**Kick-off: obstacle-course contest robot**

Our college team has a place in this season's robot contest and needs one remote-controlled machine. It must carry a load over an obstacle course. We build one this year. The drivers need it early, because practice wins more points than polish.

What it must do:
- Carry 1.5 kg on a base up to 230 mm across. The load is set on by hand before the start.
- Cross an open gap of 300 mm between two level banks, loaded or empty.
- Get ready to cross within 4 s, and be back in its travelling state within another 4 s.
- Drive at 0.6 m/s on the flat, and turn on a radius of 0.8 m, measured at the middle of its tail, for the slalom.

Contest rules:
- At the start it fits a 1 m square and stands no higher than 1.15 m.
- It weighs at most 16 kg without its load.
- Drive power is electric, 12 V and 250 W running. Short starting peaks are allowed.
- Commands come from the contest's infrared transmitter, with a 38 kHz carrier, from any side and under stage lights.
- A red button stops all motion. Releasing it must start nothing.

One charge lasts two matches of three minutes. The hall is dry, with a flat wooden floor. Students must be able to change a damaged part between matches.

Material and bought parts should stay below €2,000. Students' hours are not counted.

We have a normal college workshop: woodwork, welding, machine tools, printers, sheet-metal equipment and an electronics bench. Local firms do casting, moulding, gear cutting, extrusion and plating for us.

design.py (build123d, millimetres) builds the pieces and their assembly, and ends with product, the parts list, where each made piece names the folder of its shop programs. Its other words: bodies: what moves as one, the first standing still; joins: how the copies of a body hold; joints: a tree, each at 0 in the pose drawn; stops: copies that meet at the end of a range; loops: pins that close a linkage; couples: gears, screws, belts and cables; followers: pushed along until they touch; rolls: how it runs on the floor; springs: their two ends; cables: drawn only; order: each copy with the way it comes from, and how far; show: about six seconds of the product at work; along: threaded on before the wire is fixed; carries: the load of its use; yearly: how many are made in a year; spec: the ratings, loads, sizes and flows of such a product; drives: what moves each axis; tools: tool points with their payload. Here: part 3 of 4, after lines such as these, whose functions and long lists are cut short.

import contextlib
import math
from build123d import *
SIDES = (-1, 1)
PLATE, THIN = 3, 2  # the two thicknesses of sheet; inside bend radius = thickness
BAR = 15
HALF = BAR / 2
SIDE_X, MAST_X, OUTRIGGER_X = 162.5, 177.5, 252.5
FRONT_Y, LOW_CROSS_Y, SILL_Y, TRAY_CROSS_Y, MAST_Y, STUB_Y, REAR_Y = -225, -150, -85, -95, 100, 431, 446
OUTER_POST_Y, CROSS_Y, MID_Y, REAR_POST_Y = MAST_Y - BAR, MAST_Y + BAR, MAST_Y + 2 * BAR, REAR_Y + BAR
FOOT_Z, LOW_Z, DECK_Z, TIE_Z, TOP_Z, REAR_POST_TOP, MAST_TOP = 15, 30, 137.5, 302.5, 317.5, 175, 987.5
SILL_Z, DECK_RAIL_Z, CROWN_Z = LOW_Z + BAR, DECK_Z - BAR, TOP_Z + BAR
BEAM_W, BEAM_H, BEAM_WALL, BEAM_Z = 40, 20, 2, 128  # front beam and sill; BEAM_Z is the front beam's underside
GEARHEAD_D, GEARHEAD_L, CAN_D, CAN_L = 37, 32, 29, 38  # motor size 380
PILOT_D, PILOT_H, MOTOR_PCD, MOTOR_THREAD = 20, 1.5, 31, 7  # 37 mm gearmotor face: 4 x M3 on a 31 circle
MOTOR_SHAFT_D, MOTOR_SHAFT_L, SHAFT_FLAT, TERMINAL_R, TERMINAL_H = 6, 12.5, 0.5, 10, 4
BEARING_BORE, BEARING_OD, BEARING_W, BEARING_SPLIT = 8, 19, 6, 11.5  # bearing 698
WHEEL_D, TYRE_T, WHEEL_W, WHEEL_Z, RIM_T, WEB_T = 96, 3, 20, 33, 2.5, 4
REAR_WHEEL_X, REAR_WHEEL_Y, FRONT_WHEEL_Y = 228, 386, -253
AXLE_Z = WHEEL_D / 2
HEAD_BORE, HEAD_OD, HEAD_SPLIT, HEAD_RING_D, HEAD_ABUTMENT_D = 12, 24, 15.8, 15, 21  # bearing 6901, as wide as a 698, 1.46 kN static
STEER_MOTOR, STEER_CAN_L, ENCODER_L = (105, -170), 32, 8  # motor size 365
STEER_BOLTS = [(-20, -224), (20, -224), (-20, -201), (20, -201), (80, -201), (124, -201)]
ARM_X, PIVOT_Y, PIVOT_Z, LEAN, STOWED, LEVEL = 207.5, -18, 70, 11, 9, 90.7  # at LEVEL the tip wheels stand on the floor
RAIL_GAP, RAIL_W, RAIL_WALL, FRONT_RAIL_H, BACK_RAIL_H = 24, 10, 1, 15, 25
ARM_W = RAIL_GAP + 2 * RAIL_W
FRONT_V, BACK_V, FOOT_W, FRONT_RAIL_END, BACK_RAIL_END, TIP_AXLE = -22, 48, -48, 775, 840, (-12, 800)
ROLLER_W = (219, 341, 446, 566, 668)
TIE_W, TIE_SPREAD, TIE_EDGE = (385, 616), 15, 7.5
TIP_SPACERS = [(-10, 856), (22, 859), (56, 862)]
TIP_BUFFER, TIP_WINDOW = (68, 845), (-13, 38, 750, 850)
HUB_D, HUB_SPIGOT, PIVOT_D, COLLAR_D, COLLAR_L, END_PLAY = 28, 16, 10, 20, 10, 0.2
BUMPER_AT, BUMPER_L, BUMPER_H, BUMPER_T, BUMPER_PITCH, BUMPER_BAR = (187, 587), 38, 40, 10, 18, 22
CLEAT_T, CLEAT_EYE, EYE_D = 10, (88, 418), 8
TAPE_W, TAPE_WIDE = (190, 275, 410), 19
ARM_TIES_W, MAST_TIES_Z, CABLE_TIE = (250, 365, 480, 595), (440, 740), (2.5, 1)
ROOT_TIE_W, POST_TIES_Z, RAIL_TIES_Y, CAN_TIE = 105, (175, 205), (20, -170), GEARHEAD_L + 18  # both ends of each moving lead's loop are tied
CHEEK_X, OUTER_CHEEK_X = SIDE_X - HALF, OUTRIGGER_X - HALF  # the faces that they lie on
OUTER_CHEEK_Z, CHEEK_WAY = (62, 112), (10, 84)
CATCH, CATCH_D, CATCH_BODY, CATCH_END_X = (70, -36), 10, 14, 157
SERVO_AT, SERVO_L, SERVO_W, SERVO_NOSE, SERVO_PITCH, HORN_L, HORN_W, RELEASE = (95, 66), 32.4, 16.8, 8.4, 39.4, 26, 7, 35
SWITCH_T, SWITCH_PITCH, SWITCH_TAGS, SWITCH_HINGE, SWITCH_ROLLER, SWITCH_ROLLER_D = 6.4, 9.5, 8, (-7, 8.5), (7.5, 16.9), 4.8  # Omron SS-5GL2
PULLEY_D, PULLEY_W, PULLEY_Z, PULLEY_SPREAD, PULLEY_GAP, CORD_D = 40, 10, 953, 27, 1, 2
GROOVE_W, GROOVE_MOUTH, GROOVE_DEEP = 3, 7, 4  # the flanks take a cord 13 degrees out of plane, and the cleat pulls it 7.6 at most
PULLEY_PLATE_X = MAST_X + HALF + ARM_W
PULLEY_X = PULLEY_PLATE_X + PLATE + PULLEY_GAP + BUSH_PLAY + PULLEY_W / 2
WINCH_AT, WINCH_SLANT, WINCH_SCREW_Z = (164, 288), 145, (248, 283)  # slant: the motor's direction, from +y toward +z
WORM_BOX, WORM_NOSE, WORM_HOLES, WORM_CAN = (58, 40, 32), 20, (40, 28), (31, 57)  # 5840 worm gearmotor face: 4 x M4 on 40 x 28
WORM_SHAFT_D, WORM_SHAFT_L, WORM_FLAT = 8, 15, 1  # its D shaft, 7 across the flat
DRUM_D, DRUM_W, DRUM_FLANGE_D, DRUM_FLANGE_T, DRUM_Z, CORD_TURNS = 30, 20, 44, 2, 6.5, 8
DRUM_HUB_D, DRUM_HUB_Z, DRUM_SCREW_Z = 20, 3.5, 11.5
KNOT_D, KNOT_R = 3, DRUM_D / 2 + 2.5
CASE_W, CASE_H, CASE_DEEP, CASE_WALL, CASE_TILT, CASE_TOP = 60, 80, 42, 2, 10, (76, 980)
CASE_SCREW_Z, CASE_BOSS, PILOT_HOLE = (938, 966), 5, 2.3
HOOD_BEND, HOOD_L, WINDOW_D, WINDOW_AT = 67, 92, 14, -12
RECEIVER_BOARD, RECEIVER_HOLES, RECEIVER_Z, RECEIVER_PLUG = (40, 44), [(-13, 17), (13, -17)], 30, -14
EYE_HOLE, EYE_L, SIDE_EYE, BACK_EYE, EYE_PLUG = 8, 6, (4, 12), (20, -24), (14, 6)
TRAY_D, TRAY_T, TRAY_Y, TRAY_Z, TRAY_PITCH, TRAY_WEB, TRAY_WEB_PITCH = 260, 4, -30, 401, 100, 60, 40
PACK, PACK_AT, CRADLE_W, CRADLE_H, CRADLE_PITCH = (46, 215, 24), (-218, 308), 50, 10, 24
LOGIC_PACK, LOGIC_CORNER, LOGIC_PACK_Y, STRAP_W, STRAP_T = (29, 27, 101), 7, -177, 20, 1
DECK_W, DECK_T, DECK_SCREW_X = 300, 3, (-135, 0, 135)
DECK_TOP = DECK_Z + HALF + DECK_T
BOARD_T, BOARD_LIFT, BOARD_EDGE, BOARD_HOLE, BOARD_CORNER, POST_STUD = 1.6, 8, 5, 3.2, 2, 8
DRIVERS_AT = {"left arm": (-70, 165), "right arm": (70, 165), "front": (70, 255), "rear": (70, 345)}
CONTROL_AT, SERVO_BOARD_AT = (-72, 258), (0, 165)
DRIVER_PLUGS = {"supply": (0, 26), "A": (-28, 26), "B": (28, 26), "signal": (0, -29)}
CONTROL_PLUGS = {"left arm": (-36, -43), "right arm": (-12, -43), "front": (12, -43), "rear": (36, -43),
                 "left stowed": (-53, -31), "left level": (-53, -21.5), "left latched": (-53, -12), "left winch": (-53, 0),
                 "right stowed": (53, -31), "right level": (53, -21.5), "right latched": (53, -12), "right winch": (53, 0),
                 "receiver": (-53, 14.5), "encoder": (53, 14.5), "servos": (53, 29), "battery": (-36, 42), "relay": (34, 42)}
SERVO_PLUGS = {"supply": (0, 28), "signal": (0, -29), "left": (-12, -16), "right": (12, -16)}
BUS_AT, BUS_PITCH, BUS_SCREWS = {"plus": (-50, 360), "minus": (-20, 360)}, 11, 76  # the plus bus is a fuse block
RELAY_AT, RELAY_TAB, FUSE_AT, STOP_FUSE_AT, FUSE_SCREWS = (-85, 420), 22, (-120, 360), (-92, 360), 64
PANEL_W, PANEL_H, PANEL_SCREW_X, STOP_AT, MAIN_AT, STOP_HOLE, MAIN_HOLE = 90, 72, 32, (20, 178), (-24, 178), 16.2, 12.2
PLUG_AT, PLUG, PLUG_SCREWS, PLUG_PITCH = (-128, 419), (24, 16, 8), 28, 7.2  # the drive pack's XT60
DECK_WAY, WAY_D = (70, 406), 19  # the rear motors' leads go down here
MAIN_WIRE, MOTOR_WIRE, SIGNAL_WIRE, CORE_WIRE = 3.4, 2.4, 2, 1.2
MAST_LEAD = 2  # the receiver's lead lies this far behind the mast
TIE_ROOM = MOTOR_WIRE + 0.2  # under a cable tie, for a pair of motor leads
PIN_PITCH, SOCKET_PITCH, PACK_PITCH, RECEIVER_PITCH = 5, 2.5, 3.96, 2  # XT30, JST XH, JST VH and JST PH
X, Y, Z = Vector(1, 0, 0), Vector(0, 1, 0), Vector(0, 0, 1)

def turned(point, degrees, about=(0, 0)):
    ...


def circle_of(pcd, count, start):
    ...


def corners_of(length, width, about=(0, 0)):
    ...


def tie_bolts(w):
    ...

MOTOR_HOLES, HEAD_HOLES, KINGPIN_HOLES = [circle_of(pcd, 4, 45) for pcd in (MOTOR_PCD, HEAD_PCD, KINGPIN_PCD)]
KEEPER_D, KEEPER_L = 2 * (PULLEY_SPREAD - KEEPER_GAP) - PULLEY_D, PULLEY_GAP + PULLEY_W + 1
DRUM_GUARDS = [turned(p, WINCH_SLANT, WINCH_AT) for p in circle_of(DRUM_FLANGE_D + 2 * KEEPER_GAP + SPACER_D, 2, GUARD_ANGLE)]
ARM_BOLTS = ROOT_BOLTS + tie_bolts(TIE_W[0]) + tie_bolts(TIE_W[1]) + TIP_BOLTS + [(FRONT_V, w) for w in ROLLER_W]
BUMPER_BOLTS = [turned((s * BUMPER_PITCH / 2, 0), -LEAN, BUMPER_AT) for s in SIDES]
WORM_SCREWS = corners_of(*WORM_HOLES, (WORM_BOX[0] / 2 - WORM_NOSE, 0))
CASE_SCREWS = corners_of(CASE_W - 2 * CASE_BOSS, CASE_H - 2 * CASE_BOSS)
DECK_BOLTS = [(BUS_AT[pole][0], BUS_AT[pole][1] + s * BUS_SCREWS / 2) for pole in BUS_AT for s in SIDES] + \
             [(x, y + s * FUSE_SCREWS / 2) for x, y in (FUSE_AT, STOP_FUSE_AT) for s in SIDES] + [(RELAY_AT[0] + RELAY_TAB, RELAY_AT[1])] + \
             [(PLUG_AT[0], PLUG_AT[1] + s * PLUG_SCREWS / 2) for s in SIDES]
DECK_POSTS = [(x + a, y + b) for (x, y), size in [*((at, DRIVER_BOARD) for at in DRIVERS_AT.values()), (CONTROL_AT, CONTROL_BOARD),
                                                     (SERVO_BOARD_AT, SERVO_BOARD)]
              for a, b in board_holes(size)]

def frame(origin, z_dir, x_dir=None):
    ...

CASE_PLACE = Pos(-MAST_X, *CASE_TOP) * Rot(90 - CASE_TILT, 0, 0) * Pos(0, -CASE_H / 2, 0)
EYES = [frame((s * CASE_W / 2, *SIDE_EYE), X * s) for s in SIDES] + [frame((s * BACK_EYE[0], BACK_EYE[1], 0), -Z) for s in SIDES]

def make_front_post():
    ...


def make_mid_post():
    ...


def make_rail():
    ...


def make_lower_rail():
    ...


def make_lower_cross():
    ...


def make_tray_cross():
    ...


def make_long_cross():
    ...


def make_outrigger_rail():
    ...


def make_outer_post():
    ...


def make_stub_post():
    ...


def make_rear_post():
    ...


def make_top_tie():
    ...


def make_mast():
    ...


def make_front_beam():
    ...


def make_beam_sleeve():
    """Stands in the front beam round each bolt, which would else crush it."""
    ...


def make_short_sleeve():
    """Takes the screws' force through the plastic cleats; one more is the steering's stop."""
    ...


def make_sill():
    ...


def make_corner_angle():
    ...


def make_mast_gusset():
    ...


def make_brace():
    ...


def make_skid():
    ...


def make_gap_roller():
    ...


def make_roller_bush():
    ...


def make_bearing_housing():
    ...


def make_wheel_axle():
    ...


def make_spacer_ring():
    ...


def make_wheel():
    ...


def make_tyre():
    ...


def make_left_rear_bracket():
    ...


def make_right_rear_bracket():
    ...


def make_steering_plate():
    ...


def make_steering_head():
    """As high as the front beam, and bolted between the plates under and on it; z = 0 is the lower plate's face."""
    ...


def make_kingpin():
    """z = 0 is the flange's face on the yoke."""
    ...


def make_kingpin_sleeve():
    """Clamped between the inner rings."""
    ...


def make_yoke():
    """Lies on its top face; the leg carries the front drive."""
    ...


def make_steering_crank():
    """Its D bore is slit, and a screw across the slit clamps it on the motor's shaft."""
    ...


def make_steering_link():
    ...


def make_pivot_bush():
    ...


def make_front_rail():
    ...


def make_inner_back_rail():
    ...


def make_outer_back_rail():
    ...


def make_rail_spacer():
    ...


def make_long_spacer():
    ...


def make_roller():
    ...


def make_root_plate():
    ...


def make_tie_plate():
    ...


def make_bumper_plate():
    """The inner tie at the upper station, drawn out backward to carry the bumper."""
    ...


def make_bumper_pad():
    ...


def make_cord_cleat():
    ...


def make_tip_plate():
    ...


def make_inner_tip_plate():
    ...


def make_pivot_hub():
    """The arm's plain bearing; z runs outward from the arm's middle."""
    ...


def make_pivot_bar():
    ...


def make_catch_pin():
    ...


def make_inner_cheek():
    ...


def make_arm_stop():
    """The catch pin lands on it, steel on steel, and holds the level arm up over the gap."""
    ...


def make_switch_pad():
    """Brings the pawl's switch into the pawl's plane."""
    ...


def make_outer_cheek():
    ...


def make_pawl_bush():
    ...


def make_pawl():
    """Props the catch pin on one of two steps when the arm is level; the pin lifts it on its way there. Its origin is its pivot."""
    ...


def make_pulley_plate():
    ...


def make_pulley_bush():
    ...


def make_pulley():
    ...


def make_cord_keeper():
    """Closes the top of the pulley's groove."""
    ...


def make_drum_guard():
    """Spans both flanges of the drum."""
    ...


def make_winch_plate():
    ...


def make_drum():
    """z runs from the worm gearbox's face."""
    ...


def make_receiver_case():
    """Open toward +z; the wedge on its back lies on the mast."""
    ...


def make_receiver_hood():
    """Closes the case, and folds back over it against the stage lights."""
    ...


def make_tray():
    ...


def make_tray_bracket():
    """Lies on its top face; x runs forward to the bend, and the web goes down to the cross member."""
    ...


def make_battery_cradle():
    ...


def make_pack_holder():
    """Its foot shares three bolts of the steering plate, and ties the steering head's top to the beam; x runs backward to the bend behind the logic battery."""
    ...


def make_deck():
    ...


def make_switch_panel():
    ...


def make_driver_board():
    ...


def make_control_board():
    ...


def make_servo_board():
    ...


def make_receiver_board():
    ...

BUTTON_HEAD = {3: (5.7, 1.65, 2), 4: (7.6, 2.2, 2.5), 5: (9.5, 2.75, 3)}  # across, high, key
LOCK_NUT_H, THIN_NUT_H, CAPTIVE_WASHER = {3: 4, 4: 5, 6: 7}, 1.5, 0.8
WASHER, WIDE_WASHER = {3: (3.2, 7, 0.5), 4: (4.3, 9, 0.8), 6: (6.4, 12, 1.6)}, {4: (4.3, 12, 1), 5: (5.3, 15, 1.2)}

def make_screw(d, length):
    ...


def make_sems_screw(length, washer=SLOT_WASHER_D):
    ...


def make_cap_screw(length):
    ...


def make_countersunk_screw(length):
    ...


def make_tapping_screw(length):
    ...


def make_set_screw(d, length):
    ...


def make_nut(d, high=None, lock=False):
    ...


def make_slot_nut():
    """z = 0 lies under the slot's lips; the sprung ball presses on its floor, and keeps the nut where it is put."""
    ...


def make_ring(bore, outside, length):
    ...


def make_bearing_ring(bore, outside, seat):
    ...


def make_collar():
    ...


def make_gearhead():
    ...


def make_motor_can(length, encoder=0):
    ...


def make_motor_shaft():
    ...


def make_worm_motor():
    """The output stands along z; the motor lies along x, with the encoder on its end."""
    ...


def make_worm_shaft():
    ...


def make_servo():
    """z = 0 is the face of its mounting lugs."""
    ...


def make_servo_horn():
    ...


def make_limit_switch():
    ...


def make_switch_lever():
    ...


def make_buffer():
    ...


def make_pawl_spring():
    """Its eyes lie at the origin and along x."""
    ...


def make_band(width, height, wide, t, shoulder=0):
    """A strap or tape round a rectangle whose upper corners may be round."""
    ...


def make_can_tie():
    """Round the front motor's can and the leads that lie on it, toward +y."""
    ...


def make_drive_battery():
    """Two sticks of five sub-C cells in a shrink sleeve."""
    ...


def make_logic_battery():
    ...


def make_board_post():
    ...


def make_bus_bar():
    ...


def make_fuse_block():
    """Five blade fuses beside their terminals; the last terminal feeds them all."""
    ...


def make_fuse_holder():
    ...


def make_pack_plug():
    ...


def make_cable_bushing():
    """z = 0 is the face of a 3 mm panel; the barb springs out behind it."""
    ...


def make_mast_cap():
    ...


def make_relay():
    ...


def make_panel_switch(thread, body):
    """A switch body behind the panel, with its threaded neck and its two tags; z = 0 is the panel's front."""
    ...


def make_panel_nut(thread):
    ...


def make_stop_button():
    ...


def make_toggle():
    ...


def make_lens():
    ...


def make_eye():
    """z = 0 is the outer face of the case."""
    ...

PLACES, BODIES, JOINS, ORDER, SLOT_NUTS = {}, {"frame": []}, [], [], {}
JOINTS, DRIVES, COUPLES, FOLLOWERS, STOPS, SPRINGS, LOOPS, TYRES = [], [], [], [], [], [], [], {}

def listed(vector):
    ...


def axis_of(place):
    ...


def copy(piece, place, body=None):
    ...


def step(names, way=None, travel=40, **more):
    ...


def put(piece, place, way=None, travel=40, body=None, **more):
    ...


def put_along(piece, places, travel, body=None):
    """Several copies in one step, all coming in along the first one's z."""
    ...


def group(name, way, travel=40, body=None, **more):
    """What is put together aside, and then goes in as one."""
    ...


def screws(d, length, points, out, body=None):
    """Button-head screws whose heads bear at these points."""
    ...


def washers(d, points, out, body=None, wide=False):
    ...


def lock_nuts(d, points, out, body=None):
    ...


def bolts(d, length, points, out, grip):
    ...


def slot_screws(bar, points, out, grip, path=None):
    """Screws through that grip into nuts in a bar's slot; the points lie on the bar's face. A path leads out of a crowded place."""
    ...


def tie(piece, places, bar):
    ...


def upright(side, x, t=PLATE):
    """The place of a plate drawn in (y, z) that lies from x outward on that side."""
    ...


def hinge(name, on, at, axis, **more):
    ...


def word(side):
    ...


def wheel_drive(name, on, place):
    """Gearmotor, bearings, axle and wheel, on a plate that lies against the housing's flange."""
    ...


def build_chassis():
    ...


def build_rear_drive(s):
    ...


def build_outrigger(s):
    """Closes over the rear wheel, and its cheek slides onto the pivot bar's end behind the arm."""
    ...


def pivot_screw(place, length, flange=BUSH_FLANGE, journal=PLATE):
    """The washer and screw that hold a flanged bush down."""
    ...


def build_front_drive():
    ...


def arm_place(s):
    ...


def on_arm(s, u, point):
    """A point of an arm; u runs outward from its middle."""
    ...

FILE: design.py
def build_arm(s):
    """Stacked on the bench from the outer side to the inner, then slid onto the pivot bar."""
    out, side, arm = X * s, word(s), arm_place(s)
    gap, face, skin = RAIL_GAP / 2, ARM_W / 2, ARM_W / 2 + PLATE
    at = lambda u, points: [on_arm(s, u, p) for p in points]
    across = lambda u, point: arm * frame((s * u, *point), out, Y)
    plate = lambda u, t=PLATE: arm * upright(s, u, t)
    rail = lambda u, v: arm * frame((s * u, v, FOOT_W), Z, out if u > 0 else -out)
    axles, cleat = [(FRONT_V, w) for w in ROLLER_W], tie_bolts(TIE_W[0])[1:]
    plated = [p for p in ARM_BOLTS if p not in axles]
    with group(f"{side} arm", out, 100, f"{side} arm"):
        back = put("Outer back rail", rail(gap + RAIL_W / 2, BACK_V))
        put("Root plate", plate(face), out)
        outer = put("Front rail", rail(gap + RAIL_W / 2, FRONT_V), -out)
        step([copy("Tie plate", plate(face) * Pos(0, w)) for w in TIE_W] + [copy("Tip plate", plate(face))], out)
        step([copy("Rail spacer", across(RAIL_WALL - face, p)) for p in ARM_BOLTS] + [copy("Long spacer", across(-face, p)) for p in TIP_SPACERS], -out)
        screws(3, 10, at(skin, plated + TIP_SPACERS) + at(face, axles), out)
        step([copy("Pivot hub", across(0, (0, 0))), copy("Catch pin", across(0, CATCH))], -out)
        step([copy("Roller", across(0, p), f"{side} roller {k}") for k, p in enumerate(axles, 1)], -out)
        # The servo lifts the pawl for both ways, though only raising needs it
        hinge(f"{side} arm", "frame", arm.position, X, range=[STOWED - LEAN, LEVEL - LEAN], after={f"{side} release": RELEASE})
        wheel_drive(f"{side} tip wheel", f"{side} arm", arm * frame((s * WHEEL_Z, *TIP_AXLE), -out, Z))
        step([copy("Inner back rail", rail(-gap - RAIL_W / 2, BACK_V)), copy("Front rail", rail(-gap - RAIL_W / 2, FRONT_V))], -out)
        step([copy("Root plate", plate(-skin)), copy("Tie plate", plate(-skin) * Pos(0, TIE_W[0])), copy("Bumper plate", plate(-skin)),
              copy("Inner tip plate", plate(-skin))], -out)
        put("Cord cleat", plate(-skin - CLEAT_T, CLEAT_T), -out)
        step([copy("Short sleeve", across(-skin - CLEAT_T, p)) for p in cleat], -out)
        screws(3, 10, at(-skin, [p for p in plated + TIP_SPACERS if p not in cleat]) + at(-face, axles), -out)
        screws(3, 20, washers(3, at(-skin - CLEAT_T, cleat), -out), -out)
        pad = put("Bumper pad", plate(-skin - BUMPER_T, BUMPER_T) * Pos(*BUMPER_AT) * Rot(0, 0, -LEAN), -out)
        put("Bumper pad", plate(-face, BUMPER_T) * Pos(*BUMPER_AT) * Rot(0, 0, -LEAN), out)
        screws(4, 30, washers(4, at(BUMPER_T - face, BUMPER_BOLTS), out), out)
        lock_nuts(4, washers(4, at(-skin - BUMPER_T, BUMPER_BOLTS), -out), -out)
        put("Buffer", frame(on_arm(s, -skin, TIP_BUFFER), -out), -out, 12)
        lock_nuts(4, at(-face, [TIP_BUFFER]), out)
        leads = FRONT_V + TIE_ROOM / 2
        tie("Arm cable tie", [arm * Pos(s * (gap + RAIL_W / 2), leads, w) for w in ARM_TIES_W], outer)
        tie("Root cable tie", [arm * Pos(s * (gap + (RAIL_W + TIE_ROOM) / 2), BACK_V, ROOT_TIE_W)], back)
        JOINS.extend([put("Tape", arm * Pos(0, leads, w), in_place="wound"), outer, "glue"] for w in TAPE_W * (s > 0))
    for k, p in enumerate(axles, 1):
        hinge(f"{side} roller {k}", f"{side} arm", on_arm(s, 0, p), X)
    STOPS.append({"joint": f"{side} arm", "at": STOWED - LEAN, "between": [pad, f"Mast-{1 + (s > 0)}"]})


def build_pivot():
    """The bar goes through both inner cheeks first, and a collar on each side locates it; it then carries each arm as that goes on."""
    collars = [frame((s * (CHEEK_X + END_PLAY), PIVOT_Y, PIVOT_Z), X * s, -Y) for s in SIDES]
    put("Pivot bar", frame((0, PIVOT_Y, PIVOT_Z), X), X, 2 * OUTRIGGER_X)
    for place in collars:
        put("Collar", place, axis_of(place), 100)
    put_along("Set screw M4x5", [place * frame((PIVOT_D / 2 + 5, 0, COLLAR_L / 2), X) for place in collars], 80)


def cord_length(lean):
    """From the pulley's centre to the cleat."""
    return math.dist(turned(CLEAT_EYE, lean, (PIVOT_Y, PIVOT_Z)), (MAST_Y, PULLEY_Z))


def build_hoist(s):
    """The pulley at the mast's head, and the winch on the outer post."""
    out, side = X * s, word(s)
    ends = [(MAST_Y, PULLEY_Z + k * PULLEY_SPREAD) for k in SIDES]
    step([copy("Long spacer", frame((s * (MAST_X + HALF), *p), out)) for p in ends], out)
    screws(3, 25, [(s * (MAST_X - HALF), *p) for p in ends], -out)
    put("Pulley plate", upright(s, PULLEY_PLATE_X) * Pos(MAST_Y, PULLEY_Z), out)
    screws(3, 10, [(s * (PULLEY_PLATE_X + PLATE), *ends[0])], out)
    put("Cord keeper", frame((s * (PULLEY_PLATE_X + PLATE), *ends[1]), out), out)
    screws(3, 25, [(s * (PULLEY_PLATE_X + PLATE + KEEPER_L), *ends[1])], out)
    bush = frame((s * (PULLEY_PLATE_X + PLATE), MAST_Y, PULLEY_Z), out)
    put("Pulley bush", bush, out)
    put("Pulley", frame((s * PULLEY_X, MAST_Y, PULLEY_Z), out), out, body=f"{side} pulley")
    pivot_screw(bush, 22, PULLEY_GAP, PULLEY_W)
    lock_nuts(4, [(s * PULLEY_PLATE_X, MAST_Y, PULLEY_Z)], -out)
    hinge(f"{side} pulley", "frame", (s * PULLEY_X, MAST_Y, PULLEY_Z), X)
    place = frame((s * (OUTER_CHEEK_X - PLATE), *WINCH_AT), out, (0, *turned((1, 0), WINCH_SLANT)))
    with group(f"{side} winch", Y, 120):
        put("Winch plate", upright(s, OUTER_CHEEK_X - PLATE))
        put_along("Drum guard", [frame((s * OUTER_CHEEK_X, *p), out) for p in DRUM_GUARDS], 10)
        screws(3, 10, [(s * (OUTER_CHEEK_X - PLATE), *p) for p in DRUM_GUARDS], -out)
        unit = step([copy("Winch motor", place), copy("Winch shaft", place, f"{side} winch")], -out, 30)
        screws(4, 10, [(place * Pos(*p, PLATE)).position for p in WORM_SCREWS], out)
        put("Drum", place, out, 30, f"{side} winch")
        put_along("Set screw M4x10", [place * frame((WORM_SHAFT_D / 2 - WORM_FLAT + 10, 0, DRUM_SCREW_Z), X)], 15, f"{side} winch")
    slot_screws(BARS["outer post", s], [(s * OUTER_CHEEK_X, OUTER_POST_Y, z) for z in WINCH_SCREW_Z], -out, PLATE, (-out * 45, Y * 150))
    hinge(f"{side} winch", "frame", place.position, X)
    ratio = (cord_length(LEVEL) - cord_length(LEAN)) / ((DRUM_D + CORD_D) / 2) / math.radians(LEVEL - LEAN)
    # The cord only pulls: the arm goes down by its weight. Its ratio runs from 3 when stowed to 27 near level; this is the mean
    COUPLES.append({"follows": f"{side} winch", "drive": f"{side} arm", "ratio": round(ratio, 1), "cable": True})
    # The drum gives 0.6 N m rated and 0.8 at the driver's limit of 3 A, less a tenth for the pulley; the loaded arm asks 0.22 to 0.36
    # over its whole range. A held arm so draws 50 N in the cord, and 70 MPa in the mast.
    # There is no separate brake: the worm locks itself
    DRIVES.append({"joint": f"{side} arm", "by": unit, "rated": round(0.54 * ratio), "peak": round(0.72 * ratio), "speed": 30, "brake": True})
    MOTOR_PLACES[f"{side} winch"] = ("frame", place)


def build_receiver():
    out, at = axis_of(CASE_PLACE), lambda x, y, z: CASE_PLACE * Pos(x, y, z)
    with group("receiver", -Y):
        case = put("Receiver case", CASE_PLACE)
        for place in EYES:
            JOINS.append([put("Receiver eye", CASE_PLACE * place, axis_of(CASE_PLACE * place), 10), case, "glue"])
        put("Receiver board", at(0, WINDOW_AT, RECEIVER_Z), out)
        put_along("Tapping screw 2.9x9.5", [at(x, WINDOW_AT + y, RECEIVER_Z + BOARD_T) for x, y in RECEIVER_HOLES], 25)
        hood = put("Receiver hood", CASE_PLACE * frame((0, CASE_H / 2 + THIN, CASE_DEEP + THIN), -Z, Y), out)
        put_along("Tapping screw 2.9x9.5", [at(x, y, CASE_DEEP + THIN) for x, y in CASE_SCREWS], 12)
        JOINS.append([put("Lens", at(0, WINDOW_AT, CASE_DEEP + THIN), out, 8), hood, "glue"])
    put_along("Tapping screw 2.9x25", [frame((-MAST_X, MAST_Y + HALF, z), Y) for z in CASE_SCREW_Z], 27)
    tie("Mast cable tie", [Pos(-MAST_X, MAST_Y + MAST_LEAD, z) for z in MAST_TIES_Z], "Mast-1")

def build_electrics():
    top, cross = DECK_Z + HALF, BARS["cross"]
    with group("deck", Z, 20):
        deck = put("Deck", Pos(0, 0, top))
        JOINS.append([put("Cable bushing", Pos(*DECK_WAY, DECK_TOP), Z, 10), deck, "snap"])
        put_along("Board post", [Pos(*p, DECK_TOP) for p in DECK_POSTS], 10)
        lock_nuts(3, [(*p, top) for p in DECK_POSTS], -Z)
        step([copy("Driver board", Pos(*p, DECK_TOP + BOARD_LIFT)) for p in DRIVERS_AT.values()] +
             [copy(piece, Pos(*p, DECK_TOP + BOARD_LIFT)) for piece, p in (("Control board", CONTROL_AT), ("Servo board", SERVO_BOARD_AT))], Z, 10)
        screws(3, 6, [(*p, DECK_TOP + BOARD_LIFT + BOARD_T) for p in DECK_POSTS], Z)
        step([copy(piece, Pos(*p, DECK_TOP)) for piece, p in (("Fuse block", BUS_AT["plus"]), ("Bus bar", BUS_AT["minus"]), ("Fuse holder", FUSE_AT),
                                                               ("Stop fuse", STOP_FUSE_AT), ("Relay", RELAY_AT), ("Pack plug", PLUG_AT))], Z, 10)
        bolts(3, 12, [(*p, DECK_TOP + PLATE) for p in DECK_BOLTS], Z, PLATE + DECK_T)
    for y in (CROSS_Y, REAR_Y):
        slot_screws(cross[y, DECK_Z], [(x, y, top) for x in DECK_SCREW_X], Z, DECK_T)
    face = REAR_Y + HALF + THIN
    stop, main = [frame((x, face, z), Y, -X) for x, z in (STOP_AT, MAIN_AT)]
    with group("switch panel", Y, 50):
        put("Switch panel", frame((0, face, 0), -Y, X))
        step([copy("Stop switch", stop)], -Y, 15)
        put("Stop nut", stop, Y, 12)
        button = put("Stop button", stop, Y, 12, "stop button")
        unit = step([copy("Main switch", main), copy("Main toggle", main, "main toggle")], -Y, 30)
        put("Main nut", main, Y, 30)
    slot_screws(cross[REAR_Y, DECK_Z], [(s * PANEL_SCREW_X, REAR_Y + HALF, DECK_Z) for s in SIDES], Y, THIN)
    JOINTS.append({"name": "stop button", "type": "slide", "on": "frame", "moves": "stop button", "at": listed(stop.position), "axis": [0, -1, 0],
                   "range": [0, 4], "holds_by": [button, "Stop switch-1"]})
    STOPS.append({"joint": "stop button", "at": 4, "between": [button, "Stop switch-1"]})
    hinge("main toggle", "frame", main.position + Y * 5, -X, range=[0, 24], holds_by=unit)
    (x, y), floor = PACK_AT, top + THIN
    put("Battery cradle", frame((x, CROSS_Y - HALF, top), Y, -X), Z, 15)
    for at in (CROSS_Y, REAR_Y):
        slot_screws(cross[at, DECK_Z], [(x + s * CRADLE_PITCH / 2, at, top) for s in SIDES], Z, THIN)
    pack = put("Drive battery", frame((x, y, floor + PACK[2] / 2), Y, -X), Z, 20)
    for s in SIDES:
        strap = put("Drive strap", frame((x, y + s * PACK[1] / 4, top + (THIN + PACK[2]) / 2), Y, -X), in_place="wound")
        JOINS.extend([[strap, pack, "tie"], [strap, "Battery cradle-1", "tie"]])
    x, floor = STEER_BOLTS[0][0], BEAM_Z + BEAM_H + THIN
    pack = put("Logic battery", Pos(x, LOGIC_PACK_Y, floor), Z, 20)
    for z in (18, LOGIC_PACK[2] - 16):
        strap = put("Logic strap", Pos(x, LOGIC_PACK_Y + THIN / 2, floor + z) * Rot(0, 0, 180), in_place="wound")
        JOINS.extend([[strap, pack, "tie"], [strap, "Pack holder-1", "tie"]])


def build_tray():
    fixings = corners_of(TRAY_PITCH, TRAY_PITCH, (0, TRAY_Y))
    with group("tray", -Y):
        put("Tray bracket", frame((0, TRAY_CROSS_Y - HALF + PLATE, TRAY_Z), -Z, -Y))
        put("Tray", Pos(0, TRAY_Y, TRAY_Z), Z)
        put_along("Countersunk screw M4x14", [Pos(*p, TRAY_Z + TRAY_T) for p in fixings], 18)
        lock_nuts(4, [(*p, TRAY_Z - PLATE) for p in fixings], -Z)
    slot_screws(BARS["tray cross"], [(s * TRAY_WEB_PITCH / 2, TRAY_CROSS_Y - HALF, CROWN_Z) for s in SIDES], -Y, PLATE)


BARS, MOTOR_PLACES, SWITCH_PLACES = {}, {}, {}
build_chassis()
for side in SIDES:
    build_rear_drive(side)
build_front_drive()
build_pivot()
for side in SIDES:
    build_arm(side)
    build_outrigger(side)
for side in SIDES:
    build_hoist(side)
build_receiver()
build_electrics()
build_tray()


# ---------------------------------------------------------------- cords and wiring
# 12 V rail: drive pack (NiMH 3.3 Ah) -> XT60 -> 25 A fuse -> main switch -> relay contact -> fuse block, in silicone wire of 2 mm2;
#   18 A with every motor at its rating, 30 A for a moment if all five wheels start at once.
#   Each of four driver boards has a 15 A fuse in the block, and two MOSFET bridges on XT30 plugs. Each bridge bears 6 A lasting, and chops
#   at the limit that its trimmer sets: left arm and right arm board: A tip motor (6 A), B winch (3 A); front board: A front wheel (6 A),
#   B steering (1.5 A); rear board: A left and B right rear wheel (6 A each). The boards report their limit on one line, and after 2 s of it
#   the controller stops the motors. The winches lock themselves, so no brake is switched.
# Servo rails: fuse block (3 A) -> servo board -> a switching regulator of 5 V 1.5 A for each latch servo (1 A stalled); one lead brings both pulses.
# Stop circuit, 12 V 0.15 A: main switch -> 1 A fuse -> stop button -> relay coil -> transistor on the control board, which lets go when the
#   signal is lost. It cuts all eight motors and both servos. The controller reads the voltage behind the button: once that has gone, it keeps
#   the transistor and all outputs off, so that releasing the button starts nothing, until the transmitter's start key is pressed with its sticks at rest.
# 7.2 V rail: logic pack -> control board (resettable fuse, slide switch, LM1085) -> 5 V rail, 0.15 A at most, for the ATmega1284P, the five
#   infrared sensors and the encoders of the steering and both winches (one lead each). A six-core lead takes the signals and ground to each driver.
#   The receiver's lead has an XH plug at the control board and a PH plug at the receiver board, where it fits none of the eyes' XH sockets.
# Arms: each has three switches, with a two-core lead to an input of the control board. Two trip about a degree before the arm's ends; from the
#   stowed one the winch's encoder counts the cord, and the controller pays it out and in for 30 degrees a second with half a second of ramp
#   (27 mm/s at the mast, 220 near level), and stops 5 mm of cord past level. The third is closed while the pawl lies on one of its steps:
#   the wheels run with lowered arms only while it is closed, and the winch pulls only once the servo has opened it.
CABLES = []
BOARD_TOP = DECK_TOP + BOARD_LIFT + BOARD_T
RED, BLACK, GREY = "#8c1c1c plastic", "black plastic", "grey plastic"


def cable(d, finish, corners, radius=30):
    """Straight runs and round bends through corners; a corner is a point of the frame, or (body, point)."""
    corners = [(c[0], Vector(c[1])) if not isinstance(c, Vector) and isinstance(c[0], str) else ("frame", Vector(c)) for c in corners]
    runs = [b - a for (_, a), (_, b) in zip(corners, corners[1:])]
    room = [run.length * (0.96 if k in (0, len(runs) - 1) else 0.48) for k, run in enumerate(runs)]
    through = [(*corners[0], runs[0])]
    for k, (body, point) in enumerate(corners[1:-1]):
        before, after = runs[k].normalized(), runs[k + 1].normalized()
        reach = min(radius * math.tan(math.radians(before.get_angle(after)) / 2) + 1, room[k], room[k + 1])
        through += [(body, point - before * reach, before), (body, point + after * reach, after)]
    through.append((*corners[-1], runs[-1]))
    CABLES.append({"d": d, "finish": finish, "through": [[body, listed(p), listed(way.normalized())] for body, p, way in through]})


def lead(colours, corners, pitch, radius):
    """The cores of one signal lead, from a socket at a board's side to terminals that lie one pitch apart."""
    for k, colour in enumerate(colours):
        rank = k - (len(colours) - 1) / 2
        first, run, last = [[Vector(c) + way * rank for c in part] for part, way in (
            (corners[:2], Y * SOCKET_PITCH), (corners[2:-1], (X + Y + Z) * CORE_WIRE), (corners[-1:], pitch))]
        cable(CORE_WIRE, colour, first + run + last, radius)


def over(point, z):
    return Vector(point.X, point.Y, z)


def driver_plug(board, plug, pole=0):
    return Vector(*DRIVERS_AT[board], BOARD_TOP) + Vector(*DRIVER_PLUGS[plug]) + X * pole * PIN_PITCH / 2


def control_plug(plug):
    return Vector(*CONTROL_AT, BOARD_TOP) + Vector(*CONTROL_PLUGS[plug])


def servo_plug(plug):
    return Vector(*SERVO_BOARD_AT, BOARD_TOP) + Vector(*SERVO_PLUGS[plug])


def bus_terminal(pole, k):
    return Vector(*BUS_AT[pole], DECK_TOP + 14) + Y * (k - 2.5) * BUS_PITCH


def motor_tag(name, pole, beyond=0):
    (body, place), can = MOTOR_PLACES[name], STEER_CAN_L + ENCODER_L if name == "steering" else CAN_L
    return body, (place * Pos(pole * TERMINAL_R, 0, -GEARHEAD_L - can - TERMINAL_H - beyond)).position


def winch_tag(side, pole, beyond=0):
    end = WORM_BOX[0] - WORM_NOSE + WORM_CAN[1] + ENCODER_L + TERMINAL_H
    return (MOTOR_PLACES[f"{side} winch"][1] * Pos(end + beyond, pole * TERMINAL_R, -WORM_BOX[2] / 2)).position


def arch(d, finish, start, end, z):
    cable(d, finish, [start, over(start, z), over(end, z), end], 40)


def lay_supply():
    pack = Vector(PACK_AT[0], PACK_AT[1] + PACK[1] / 2, DECK_Z + HALF + THIN + PACK[2] / 2)
    fuse, stop_fuse = [[Vector(*at, DECK_TOP + 18) + Y * s * 19 for s in SIDES] for at in (FUSE_AT, STOP_FUSE_AT)]
    coil, loop, ground = [control_plug("relay") + X * k * PACK_PITCH for k in range(-1, 2)]
    servos = [servo_plug("supply") + X * s * PIN_PITCH / 2 for s in SIDES]
    relay = [Vector(*RELAY_AT, DECK_TOP + 35) + Vector(*p) for p in circle_of(17, 4, 0)]
    main = [Vector(MAIN_AT[0], REAR_Y + HALF - 29, MAIN_AT[1] + s * 7) for s in SIDES]
    stop = [Vector(STOP_AT[0], REAR_Y + HALF - 33, STOP_AT[1] + s * 7) for s in SIDES]
    for pole, finish, end in ((1, RED, fuse[1]), (-1, BLACK, bus_terminal("minus", 5))):
        start, back = pack + X * pole * 10, Y * (16 - 3 * pole)
        enters, leaves = [Vector(*PLUG_AT, DECK_TOP + PLATE + PLUG[2] / 2) + Vector(s * PLUG[0], -pole * PLUG_PITCH) / 2 for s in SIDES]
        cable(MAIN_WIRE, finish, [start, start + back, Vector(-MAST_X, start.Y, start.Z) + back, enters - X * 14, enters], 12)
        cable(MAIN_WIRE, finish, [leaves, leaves + X * 11, over(leaves + X * 11, 206 - 3 * pole), over(end, 206 - 3 * pole), end], 12)
    cable(MAIN_WIRE, RED, [fuse[0], over(fuse[0], 235), over(main[0] - Y * 32, 235), main[0] - Y * 32, main[0]], 16)
    cable(MAIN_WIRE, RED, [main[1], main[1] - Y * 18, over(main[1] - Y * 18, 222), over(relay[0], 222), relay[0]], 16)
    arch(MAIN_WIRE, RED, relay[2], bus_terminal("plus", 5), 228)
    arch(MAIN_WIRE, RED, relay[0], stop_fuse[1], 208)
    cable(SIGNAL_WIRE, RED, [stop_fuse[0], over(stop_fuse[0], 192), over(stop[0] - Y * 40, 192), stop[0] - Y * 40, stop[0]], 10)
    cable(SIGNAL_WIRE, RED, [stop[1], stop[1] - Y * 14, over(stop[1] - Y * 14, 215), over(relay[1], 215), relay[1]], 12)
    for finish, start, end, z in ((BLACK, relay[3], coil, 212), (GREY, relay[1], loop, 218), (BLACK, bus_terminal("minus", 4), ground, 186),
                                  (BLACK, bus_terminal("minus", 4), servos[0], 192), (RED, bus_terminal("plus", 4), servos[1], 196)):
        arch(SIGNAL_WIRE, finish, start, end, z)
    for k, board in enumerate(DRIVERS_AT):
        arch(MAIN_WIRE, RED, bus_terminal("plus", k), driver_plug(board, "supply", 1), 246 - 12 * k)
        arch(MAIN_WIRE, BLACK, bus_terminal("minus", k), driver_plug(board, "supply", -1), 240 - 12 * k)
        arch(3, GREY, control_plug(board), driver_plug(board, "signal"), 200 + 5 * k)
    for pole, finish in zip(SIDES, (BLACK, RED)):
        start, end = Vector(STEER_BOLTS[0][0] + 5 * pole, LOGIC_PACK_Y, BEAM_Z + BEAM_H + THIN + LOGIC_PACK[2]), control_plug("battery") + X * pole * PACK_PITCH / 2
        cable(1.6, finish, [start, over(start, 295), (-40 + 2 * pole, 60, 262), over(end, 225), end])


def lay_motor_leads():
    for pole, finish in zip(SIDES, (BLACK, RED)):
        pair, lying = pole * TIE_ROOM / 2, HALF + TIE_ROOM / 2
        for s, plug in zip(SIDES, "AB"):
            side, arm = word(s), f"{word(s)} arm"
            start, way = driver_plug("rear", plug, pole), Vector(*DECK_WAY) + Vector(3 * s, pair)
            cable(MOTOR_WIRE, finish, [start, over(start, 200), over(way, 200), over(way, 95), *[motor_tag(f"{side} rear wheel", pole, k) for k in (34, 0)]], 20)
            start, tag = driver_plug(arm, "B", pole), [winch_tag(side, pole, k) for k in (24, 0)]
            cable(MOTOR_WIRE, finish, [start, over(start, 228), (s * 198, 165 + pair, 228), (s * 198, 125 + pair, 356), (s * 198, tag[0].Y + 8, tag[0].Z + 4), *tag], 16)
            # To the tip: down the outer post, a loop from its ties to the one on the arm's root, then up behind the outer front rail
            start, lane, along = driver_plug(arm, "A", pole), ARM_W / 2 + PLATE + 5.5, FRONT_V + (FRONT_RAIL_H + TIE_ROOM) / 2
            on = lambda u, v, w: (arm, on_arm(s, u, (v, w)))
            x, rail, side_face = s * (ARM_X + lane), (RAIL_GAP + RAIL_W) / 2 + pair, (ARM_W + TIE_ROOM) / 2
            post = [(s * OUTRIGGER_X + pair, OUTER_POST_Y - lying, z) for z in (POST_TIES_Z[1] + 25 + s * pair, POST_TIES_Z[0] - 15)]
            tags = [motor_tag(f"{side} tip wheel", pole, k) for k in (14 + 3 * pole, 0)]
            cable(MOTOR_WIRE, finish, [start, over(start, 238), (s * 120, 70 + pair, 238), *post, (x, 62 + pair, 135), (x, 66 + pair, 66 - pair),
                                       on(lane, BACK_V - pair, -8 - pair), on(lane, BACK_V - pair, 66), on(side_face, BACK_V - pair, ROOT_TIE_W - 15),
                                       on(side_face, BACK_V - pair, ROOT_TIE_W + 20), on(side_face + 2, 20 - pair, 165), on(rail, 5, 200),
                                       on(rail, along, 235), on(rail, along, 640),
                                       on(lane, 2 + pair, 690), on(lane + pair, TIP_AXLE[0] + pair, TIP_AXLE[1] - 24 - pair),
                                       on(GEARHEAD_L + CAN_L + WHEEL_Z + 20 + 3 * pole, TIP_AXLE[0] + pair, TIP_AXLE[1] - 34 - pair), *tags], 20)
        # To the front wheel: under the top rail, down the front post, a loop for the steering, and along the motor's can
        start, under, can = driver_plug("front", "A", pole), TOP_Z - lying, AXLE_Z + (CAN_D + TIE_ROOM) / 2
        steered = lambda x, z: ("steering", Vector(WHEEL_Z + x, FRONT_WHEEL_Y - pair, z))
        cable(MOTOR_WIRE, finish, [start, over(start, 215), (130 + pair, 110, 250), (SIDE_X + pair, 55, under), (SIDE_X + pair, FRONT_Y + 35, under),
                                   (SIDE_X - lying - 4 + pair, FRONT_Y + 12, TOP_Z - 28),
                                   *[(SIDE_X - lying, FRONT_Y - pair, POST_TIES_Z[1] + z) for z in (50, -15)], (134, -244 - pair, 160), (142, -262 - pair, 108),
                                   steered(GEARHEAD_L - 6, 104), steered(GEARHEAD_L + 3, can), steered(GEARHEAD_L + CAN_L + 24, can),
                                   *[motor_tag("front wheel", pole, k) for k in (20, 0)]], 12)
        start = driver_plug("front", "B", pole)
        cable(MOTOR_WIRE, finish, [start, over(start, 232), (90 + pair, 40, 262), *[motor_tag("steering", pole, k) for k in (48, 0)]])


def lay_signals():
    start, end = control_plug("encoder"), motor_tag("steering", 0, -1)[1]
    cable(3, GREY, [start, over(start, 222), (60, 40, 250), over(end, 245), end])
    arch(3, GREY, control_plug("servos"), servo_plug("signal"), 188)
    for s in SIDES:
        side = word(s)
        start, tag = control_plug(f"{side} winch"), [winch_tag(side, 0, k) for k in (32, -TERMINAL_H)]
        cable(3, GREY, [start, over(start, 252), (s * 194, 172, 252), (s * 194, 130, 368), (s * 194, tag[0].Y + 8, tag[0].Z + 8), *tag], 16)
        start, end = servo_plug(side), Vector(s * (CHEEK_X - PLATE - 26), SERVO_AT[0], SERVO_AT[1] + 12)
        lead((GREY, RED, BLACK), [start, over(start, 208), (s * 100, 90, 208), (s * 100, 90, end.Z), end], Y * CORE_WIRE, 16)
        for name, z in (("stowed", 190), ("level", 196), ("latched", 202)):
            start, place = control_plug(f"{side} {name}"), SWITCH_PLACES[f"{side} {name}"]
            tag = (place * Pos(-SWITCH_TAGS / 2, -6.25, 0)).position
            way = [over(tag, z)] if name == "latched" else [(s * 130, 60, z), (s * 130, *CHEEK_WAY), (tag.X, *CHEEK_WAY)]
            lead((BLACK, GREY), [start, over(start, z), *way, tag], Plane(place).x_dir * SWITCH_TAGS, 8)
    start, inside = control_plug("receiver"), lambda x, y, z: (CASE_PLACE * Pos(x, y, z)).position
    back, plug = MAST_Y + HALF + MAST_LEAD, WINDOW_AT + RECEIVER_PLUG
    lead((GREY, RED, BLACK), [start, over(start, 230), (-140, 140, 300), (-160, 120, 390),
                      *[(-MAST_X - bow, back + bow, z) for bow, z in ((0, 425), (0, 455), (13, 510), (20, 555), (19, 590), (11, 620), (0, 645))],
                      (-MAST_X, back, 770), (-MAST_X + 13, back, 800), (-MAST_X + 13, MAST_Y - 12, 830), (-MAST_X + 8, 70, 855), inside(0, -CASE_H / 2 - 22, 10),
                      inside(0, plug, 10), inside(0, plug, RECEIVER_Z)], X * RECEIVER_PITCH, 14)
    for place, (k, s) in zip(EYES, [(k, s) for k in (1, -1) for s in SIDES]):
        socket = (s * EYE_PLUG[0], WINDOW_AT + k * EYE_PLUG[1])
        cable(CORE_WIRE, GREY, [*[(CASE_PLACE * place * Pos(0, 0, -EYE_L - z)).position for z in (0, 6)], inside(*socket, RECEIVER_Z - 12), inside(*socket, RECEIVER_Z)], 5)


def lay_cord(s):
    """Braided polyester, 1 kN: knotted in the drum's flange, wound on the drum, over the pulley and tied to the cleat."""
    side, drum, pulley = word(s), (DRUM_D + CORD_D) / 2 + 0.1, PULLEY_D / 2 - GROOVE_DEEP + CORD_D / 2 + 0.1
    place, far = MOTOR_PLACES[f"{side} winch"][1], DRUM_Z + DRUM_FLANGE_T + DRUM_W
    through = [(f"{side} winch", (place * Pos(0, KNOT_R, far + DRUM_FLANGE_T / 2)).position, -X * s)]
    first, last = WINCH_SLANT + 90 * s + 90, 360 * CORD_TURNS  # it leaves the drum's back, going up
    count = round((last - first) / 90)
    for k in range(count + 1):
        angle, x = first + (last - first) * k / count, OUTER_CHEEK_X - PLATE + far - 2 - (DRUM_W - 4) * k / count
        through.append(("frame", Vector(s * x, *turned((drum, 0), angle, WINCH_AT)), Vector(0, *turned((0, 1), angle))))
    for angle in (5, 45, 90, 130, 168):
        through.append(("frame", Vector(s * PULLEY_X, *turned((pulley, 0), angle, (MAST_Y, PULLEY_Z))), Vector(0, *turned((0, 1), angle))))
    eye = on_arm(s, -ARM_W / 2 - PLATE - CLEAT_T / 2, (CLEAT_EYE[0], CLEAT_EYE[1] + 11))
    through.append((f"{side} arm", eye, eye - through[-1][1]))
    CABLES.append({"d": CORD_D, "finish": "#d9d4c8 fabric", "through": [[body, listed(p), listed(way.normalized())] for body, p, way in through]})


lay_supply()
lay_motor_leads()
lay_signals()
for side in SIDES:
    lay_cord(side)


def copies(piece, shape):
    return [place * shape for place in PLACES[piece]]


if __name__ == "__main__":
    assembly = Compound(children=[
        *copies("Front post", make_front_post()),  # Front post
        *copies("Mid post", make_mid_post()),  # Mid post
        *copies("Rail", make_rail()),  # Rail
        *copies("Lower rail", make_lower_rail()),  # Lower rail
        *copies("Lower cross", make_lower_cross()),  # Lower cross
        *copies("Tray cross", make_tray_cross()),  # Tray cross
        *copies("Long cross", make_long_cross()),  # Long cross
        *copies("Outrigger rail", make_outrigger_rail()),  # Outrigger rail
        *copies("Outer post", make_outer_post()),  # Outer post
        *copies("Stub post", make_stub_post()),  # Stub post
        *copies("Rear post", make_rear_post()),  # Rear post
        *copies("Top tie", make_top_tie()),  # Top tie
        *copies("Mast", make_mast()),  # Mast
        *copies("Front beam", make_front_beam()),  # Front beam
        *copies("Sill", make_sill()),  # Sill
        *copies("Corner angle", make_corner_angle()),  # Corner angle
        *copies("Battery cradle", make_battery_cradle()),  # Battery cradle
        *copies("Front rail", make_front_rail()),  # Front rail
        *copies("Inner back rail", make_inner_back_rail()),  # Inner back rail
        *copies("Outer back rail", make_outer_back_rail()),  # Outer back rail
        *copies("Mast gusset", make_mast_gusset()),  # Mast gusset
        *copies("Brace", make_brace()),  # Brace
        *copies("Left rear bracket", make_left_rear_bracket()),  # Left rear bracket
        *copies("Right rear bracket", make_right_rear_bracket()),  # Right rear bracket
        *copies("Steering plate", make_steering_plate()),  # Steering plate
        *copies("Yoke", make_yoke()),  # Yoke
        *copies("Steering link", make_steering_link()),  # Steering link
        *copies("Root plate", make_root_plate()),  # Root plate
        *copies("Tie plate", make_tie_plate()),  # Tie plate
        *copies("Bumper plate", make_bumper_plate()),  # Bumper plate
        *copies("Tip plate", make_tip_plate()),  # Tip plate
        *copies("Inner tip plate", make_inner_tip_plate()),  # Inner tip plate
        *copies("Inner cheek", make_inner_cheek()),  # Inner cheek
        *copies("Outer cheek", make_outer_cheek()),  # Outer cheek
        *copies("Pulley plate", make_pulley_plate()),  # Pulley plate
        *copies("Winch plate", make_winch_plate()),  # Winch plate
        *copies("Tray bracket", make_tray_bracket()),  # Tray bracket
        *copies("Pack holder", make_pack_holder()),  # Pack holder
        *copies("Switch panel", make_switch_panel()),  # Switch panel
        *copies("Switch pad", make_switch_pad()),  # Switch pad
        *copies("Bearing housing", make_bearing_housing()),  # Bearing housing
        *copies("Steering head", make_steering_head()),  # Steering head
        *copies("Kingpin sleeve", make_kingpin_sleeve()),  # Kingpin sleeve
        *copies("Wheel", make_wheel()),  # Wheel
        *copies("Spacer ring", make_spacer_ring()),  # Spacer ring
        *copies("Steering crank", make_steering_crank()),  # Steering crank
        *copies("Rail spacer", make_rail_spacer()),  # Rail spacer
        *copies("Long spacer", make_long_spacer()),  # Long spacer
        *copies("Beam sleeve", make_beam_sleeve()),  # Beam sleeve
        *copies("Short sleeve", make_short_sleeve()),  # Short sleeve
        *copies("Cord keeper", make_cord_keeper()),  # Cord keeper
        *copies("Drum guard", make_drum_guard()),  # Drum guard
        *copies("Wheel axle", make_wheel_axle()),  # Wheel axle
        *copies("Kingpin", make_kingpin()),  # Kingpin
        *copies("Catch pin", make_catch_pin()),  # Catch pin
        *copies("Arm stop", make_arm_stop()),  # Arm stop
        *copies("Pivot bar", make_pivot_bar()),  # Pivot bar
        *copies("Pawl", make_pawl()),  # Pawl
        *copies("Pivot bush", make_pivot_bush()),  # Pivot bush
        *copies("Pawl bush", make_pawl_bush()),  # Pawl bush
        *copies("Pulley bush", make_pulley_bush()),  # Pulley bush
        *copies("Roller bush", make_roller_bush()),  # Roller bush
        *copies("Skid", make_skid()),  # Skid
        *copies("Roller", make_roller()),  # Roller
        *copies("Gap roller", make_gap_roller()),  # Gap roller
        *copies("Pulley", make_pulley()),  # Pulley
        *copies("Drum", make_drum()),  # Drum
        *copies("Pivot hub", make_pivot_hub()),  # Pivot hub
        *copies("Cord cleat", make_cord_cleat()),  # Cord cleat
        *copies("Tyre", make_tyre()),  # Tyre
        *copies("Bumper pad", make_bumper_pad()),  # Bumper pad
        *copies("Receiver case", make_receiver_case()),  # Receiver case
        *copies("Receiver hood", make_receiver_hood()),  # Receiver hood
        *copies("Tray", make_tray()),  # Tray
        *copies("Deck", make_deck()),  # Deck
        *copies("Driver board", make_driver_board()),  # Driver board
        *copies("Control board", make_control_board()),  # Control board
        *copies("Servo board", make_servo_board()),  # Servo board
        *copies("Receiver board", make_receiver_board()),  # Receiver board
        *copies("Wheel gearhead", make_gearhead()),  # Wheel gearhead
        *copies("Wheel motor", make_motor_can(CAN_L)),  # Wheel motor
        *copies("Wheel motor shaft", make_motor_shaft()),  # Wheel motor shaft
        *copies("Steering gearhead", make_gearhead()),  # Steering gearhead
        *copies("Steering motor", make_motor_can(STEER_CAN_L, ENCODER_L)),  # Steering motor
        *copies("Steering motor shaft", make_motor_shaft()),  # Steering motor shaft
        *copies("Winch motor", make_worm_motor()),  # Winch motor
        *copies("Winch shaft", make_worm_shaft()),  # Winch shaft
        *copies("Servo", make_servo()),  # Servo
        *copies("Servo horn", make_servo_horn()),  # Servo horn
        *copies("Limit switch", make_limit_switch()),  # Limit switch
        *copies("Switch lever", make_switch_lever()),  # Switch lever
        *copies("Buffer", make_buffer()),  # Buffer
        *copies("Pawl spring", make_pawl_spring()),  # Pawl spring
        *copies("Bearing inner ring", make_bearing_ring(BEARING_BORE, BEARING_SPLIT, BEARING_BORE)),  # Bearing inner ring
        *copies("Bearing outer ring", make_bearing_ring(BEARING_SPLIT + 0.1, BEARING_OD, BEARING_OD)),  # Bearing outer ring
        *copies("Head bearing inner ring", make_bearing_ring(HEAD_BORE, HEAD_SPLIT, HEAD_BORE)),  # Head bearing inner ring
        *copies("Head bearing outer ring", make_bearing_ring(HEAD_SPLIT + 0.1, HEAD_OD, HEAD_OD)),  # Head bearing outer ring
        *copies("Collar", make_collar()),  # Collar
        *copies("Drive battery", make_drive_battery()),  # Drive battery
        *copies("Logic battery", make_logic_battery()),  # Logic battery
        *copies("Drive strap", make_band(CRADLE_W, THIN + PACK[2], STRAP_W, STRAP_T, PACK[2] / 2 + THIN)),  # Drive strap
        *copies("Logic strap", make_band(LOGIC_PACK[0], LOGIC_PACK[1] + THIN, STRAP_W + 5, STRAP_T, LOGIC_CORNER)),  # Logic strap
        *copies("Tape", make_band(ARM_W, FRONT_RAIL_H + TIE_ROOM, TAPE_WIDE, 0.3)),  # Tape
        *copies("Arm cable tie", make_band(RAIL_W, FRONT_RAIL_H + TIE_ROOM, *CABLE_TIE)),  # Arm cable tie
        *copies("Mast cable tie", make_band(BAR, BAR + 2 * MAST_LEAD, *CABLE_TIE)),  # Mast cable tie
        *copies("Root cable tie", make_band(RAIL_W + TIE_ROOM, BACK_RAIL_H, *CABLE_TIE)),  # Root cable tie
        *copies("Post cable tie", make_band(BAR, BAR + TIE_ROOM, *CABLE_TIE)),  # Post cable tie
        *copies("Can cable tie", make_can_tie()),  # Can cable tie
        *copies("Cable bushing", make_cable_bushing()),  # Cable bushing
        *copies("Mast cap", make_mast_cap()),  # Mast cap
        *copies("Pack plug", make_pack_plug()),  # Pack plug
        *copies("Board post", make_board_post()),  # Board post
        *copies("Bus bar", make_bus_bar()),  # Bus bar
        *copies("Fuse holder", make_fuse_holder()),  # Fuse holder
        *copies("Stop fuse", make_fuse_holder()),  # Stop fuse
        *copies("Fuse block", make_fuse_block()),  # Fuse block
        *copies("Relay", make_relay()),  # Relay
        *copies("Stop switch", make_panel_switch(16, (20, 24, 26))),  # Stop switch
        *copies("Stop nut", make_panel_nut(16)),  # Stop nut
        *copies("Stop button", make_stop_button()),  # Stop button
        *copies("Main switch", make_panel_switch(12, (18, 30, 22))),  # Main switch
        *copies("Main nut", make_panel_nut(12)),  # Main nut
        *copies("Main toggle", make_toggle()),  # Main toggle
        *copies("Lens", make_lens()),  # Lens
        *copies("Receiver eye", make_eye()),  # Receiver eye
        *copies("Screw M3x6", make_screw(3, 6)),  # Screw M3x6
        *copies("Screw M3x8", make_screw(3, 8)),  # Screw M3x8
        *copies("Screw M3x10", make_screw(3, 10)),  # Screw M3x10
        *copies("Screw M3x12", make_screw(3, 12)),  # Screw M3x12
        *copies("Screw M3x16", make_screw(3, 16)),  # Screw M3x16
        *copies("Screw M3x18", make_screw(3, 18)),  # Screw M3x18
        *copies("Screw M3x20", make_screw(3, 20)),  # Screw M3x20
        *copies("Screw M3x25", make_screw(3, 25)),  # Screw M3x25
        *copies("Screw M3x30", make_screw(3, 30)),  # Screw M3x30
        *copies("Screw M4x10", make_screw(4, 10)),  # Screw M4x10
        *copies("Screw M4x16", make_screw(4, 16)),  # Screw M4x16
        *copies("Screw M4x18", make_screw(4, 18)),  # Screw M4x18
        *copies("Screw M4x22", make_screw(4, 22)),  # Screw M4x22
        *copies("Screw M4x30", make_screw(4, 30)),  # Screw M4x30
        *copies("Screw M4x40", make_screw(4, 40)),  # Screw M4x40
        *copies("Screw M5x10", make_screw(5, 10)),  # Screw M5x10
        *copies("Sems screw M3x8", make_sems_screw(8, BUTTON_HEAD[3][0])),  # Sems screw M3x8
        *copies("Sems screw M3x20", make_sems_screw(20)),  # Sems screw M3x20
        *copies("Sems screw M3x25", make_sems_screw(25)),  # Sems screw M3x25
        *copies("Sems screw M3x40", make_sems_screw(40)),  # Sems screw M3x40
        *copies("Screw M2x8", make_cap_screw(8)),  # Screw M2x8
        *copies("Screw M2x12", make_cap_screw(12)),  # Screw M2x12
        *copies("Screw M2x16", make_cap_screw(16)),  # Screw M2x16
        *copies("Countersunk screw M4x14", make_countersunk_screw(14)),  # Countersunk screw M4x14
        *copies("Tapping screw 2.9x9.5", make_tapping_screw(9.5)),  # Tapping screw 2.9x9.5
        *copies("Tapping screw 2.9x25", make_tapping_screw(25)),  # Tapping screw 2.9x25
        *copies("Set screw M4x4", make_set_screw(4, 4)),  # Set screw M4x4
        *copies("Set screw M4x5", make_set_screw(4, 5)),  # Set screw M4x5
        *copies("Set screw M4x10", make_set_screw(4, 10)),  # Set screw M4x10
        *copies("Slot nut", make_slot_nut()),  # Slot nut
        *copies("Thin nut M3", make_nut(3, THIN_NUT_H)),  # Thin nut M3
        *copies("Nut M2", make_nut(2)),  # Nut M2
        *copies("Nut M3", make_nut(3)),  # Nut M3
        *copies("Lock nut M3", make_nut(3, lock=True)),  # Lock nut M3
        *copies("Lock nut M4", make_nut(4, lock=True)),  # Lock nut M4
        *copies("Lock nut M6", make_nut(6, lock=True)),  # Lock nut M6

        *copies("Washer M3", make_ring(*WASHER[3])),  # Washer M3
        *copies("Washer M4", make_ring(*WASHER[4])),  # Washer M4
        *copies("Wide washer M4", make_ring(*WIDE_WASHER[4])),  # Wide washer M4
        *copies("Wide washer M5", make_ring(*WIDE_WASHER[5])),  # Wide washer M5
        *copies("Washer M6", make_ring(*WASHER[6])),  # Washer M6
    ])


def made(material, finish, *names):
    return {name: {"folder": name.lower().replace(" ", "_"), "material": material, "finish": finish} for name in names}


def bought(what, finish, material, grams, **more):
    return {"bought": what, "finish": finish, "material": material, "grams": grams, **more}


def thread(male, d, pitch, start, end):
    return {"male": male, "d": d, "pitch": pitch, "from": list(start), "to": list(end)}


WHEEL_MOTOR = "geared motor 37 mm with motor RS-380PH-3270, 12 V 19 W, 90:1, 180 rpm unloaded, 0.85 N m at 2.3 A, 14 A stalled"
STEERING_MOTOR = "geared motor 37 mm with encoder, 12 V 8 W, 200:1, 30 rpm unloaded, 2 N m, 3 A stalled"
WINCH_MOTOR = "self-locking worm-geared motor 5840 with encoder, 12 V 20 W, 40:1, 200 rpm unloaded, 0.6 N m, 7 A stalled"
SERVO = "mini servo 32 x 17 x 31 with horn, 5 V, 0.38 N m, 1 A stalled"
LIMIT_SWITCH = "subminiature microswitch SS-5GL2 with roller lever, 5 A"
STOP_SWITCH = "latching stop button 16 mm, normally closed, 5 A"
MAIN_SWITCH = "toggle switch 12 mm, 12 V 50 A"
GEARHEAD_THREADS = [thread(False, 3, 0.5, (x, y, 0), (x, y, -MOTOR_THREAD)) for x, y in MOTOR_HOLES]

product = {
    "name": "Contest robot with two rail arms",
    "yearly": 1,
    "pieces": {
        **made("aluminium 6063-T6", "aluminium", "Front post", "Mid post", "Rail", "Lower rail", "Lower cross", "Tray cross", "Long cross", "Outrigger rail",
               "Outer post", "Stub post", "Rear post", "Top tie", "Mast", "Front beam", "Sill", "Corner angle", "Battery cradle", "Front rail",
               "Inner back rail", "Outer back rail"),
        **made("aluminium 5052-H32", "aluminium", "Mast gusset", "Brace", "Left rear bracket", "Right rear bracket", "Steering plate", "Yoke",
               "Steering link", "Root plate", "Tie plate", "Bumper plate", "Tip plate", "Inner tip plate", "Inner cheek", "Outer cheek", "Pulley plate",
               "Winch plate", "Tray bracket", "Pack holder", "Switch panel", "Switch pad"),
        **made("aluminium 6061-T6", "aluminium", "Bearing housing", "Wheel", "Spacer ring", "Steering crank", "Rail spacer", "Long spacer", "Beam sleeve",
               "Short sleeve", "Drum", "Steering head", "Kingpin sleeve", "Cord keeper", "Drum guard"),
        **made("steel C45", "steel", "Wheel axle", "Kingpin", "Catch pin", "Pivot bar", "Pawl", "Arm stop"),
        **made("brass C360", "brass", "Pivot bush", "Pawl bush", "Pulley bush", "Roller bush"),
        **made("acetal (POM)", "white plastic", "Skid", "Roller", "Pulley", "Gap roller"),
        **made("acetal (POM)", "black plastic", "Pivot hub", "Cord cleat"),
        **made("rubber NR", "black rubber", "Tyre", "Bumper pad"),
        **made("PA12", "#33373a plastic", "Receiver case"),
        **made("ABS", "black plastic", "Receiver hood"),
        **made("plywood", "oak", "Tray"),
        **made("PC", "clear", "Deck"),
        **made("FR4", "green plastic", "Driver board", "Control board", "Servo board", "Receiver board"),
        "Wheel gearhead": bought(WHEEL_MOTOR, "black plastic", "steel", 150, threads=GEARHEAD_THREADS),
        "Wheel motor": bought(WHEEL_MOTOR, "steel", "steel", 80),
        "Wheel motor shaft": bought(WHEEL_MOTOR, "steel", "steel", 5),
        "Steering gearhead": bought(STEERING_MOTOR, "black plastic", "steel", 150, threads=GEARHEAD_THREADS),
        "Steering motor": bought(STEERING_MOTOR, "steel", "steel", 75),
        "Steering motor shaft": bought(STEERING_MOTOR, "steel", "steel", 5),
        "Winch motor": bought(WINCH_MOTOR, "dark grey paint", "steel", 340, threads=[thread(False, 4, 0.7, (x, y, 0), (x, y, -9)) for x, y in WORM_SCREWS]),
        "Winch shaft": bought(WINCH_MOTOR, "steel", "steel", 16),
        "Servo": bought(SERVO, "black plastic", "PA6", 26),
        "Servo horn": bought(SERVO, "white plastic", "PA6", 1),
        "Limit switch": bought(LIMIT_SWITCH, "black plastic", "PBT-GF30", 1.6),
        "Switch lever": bought(LIMIT_SWITCH, "steel", "stainless steel 304", 0.3),
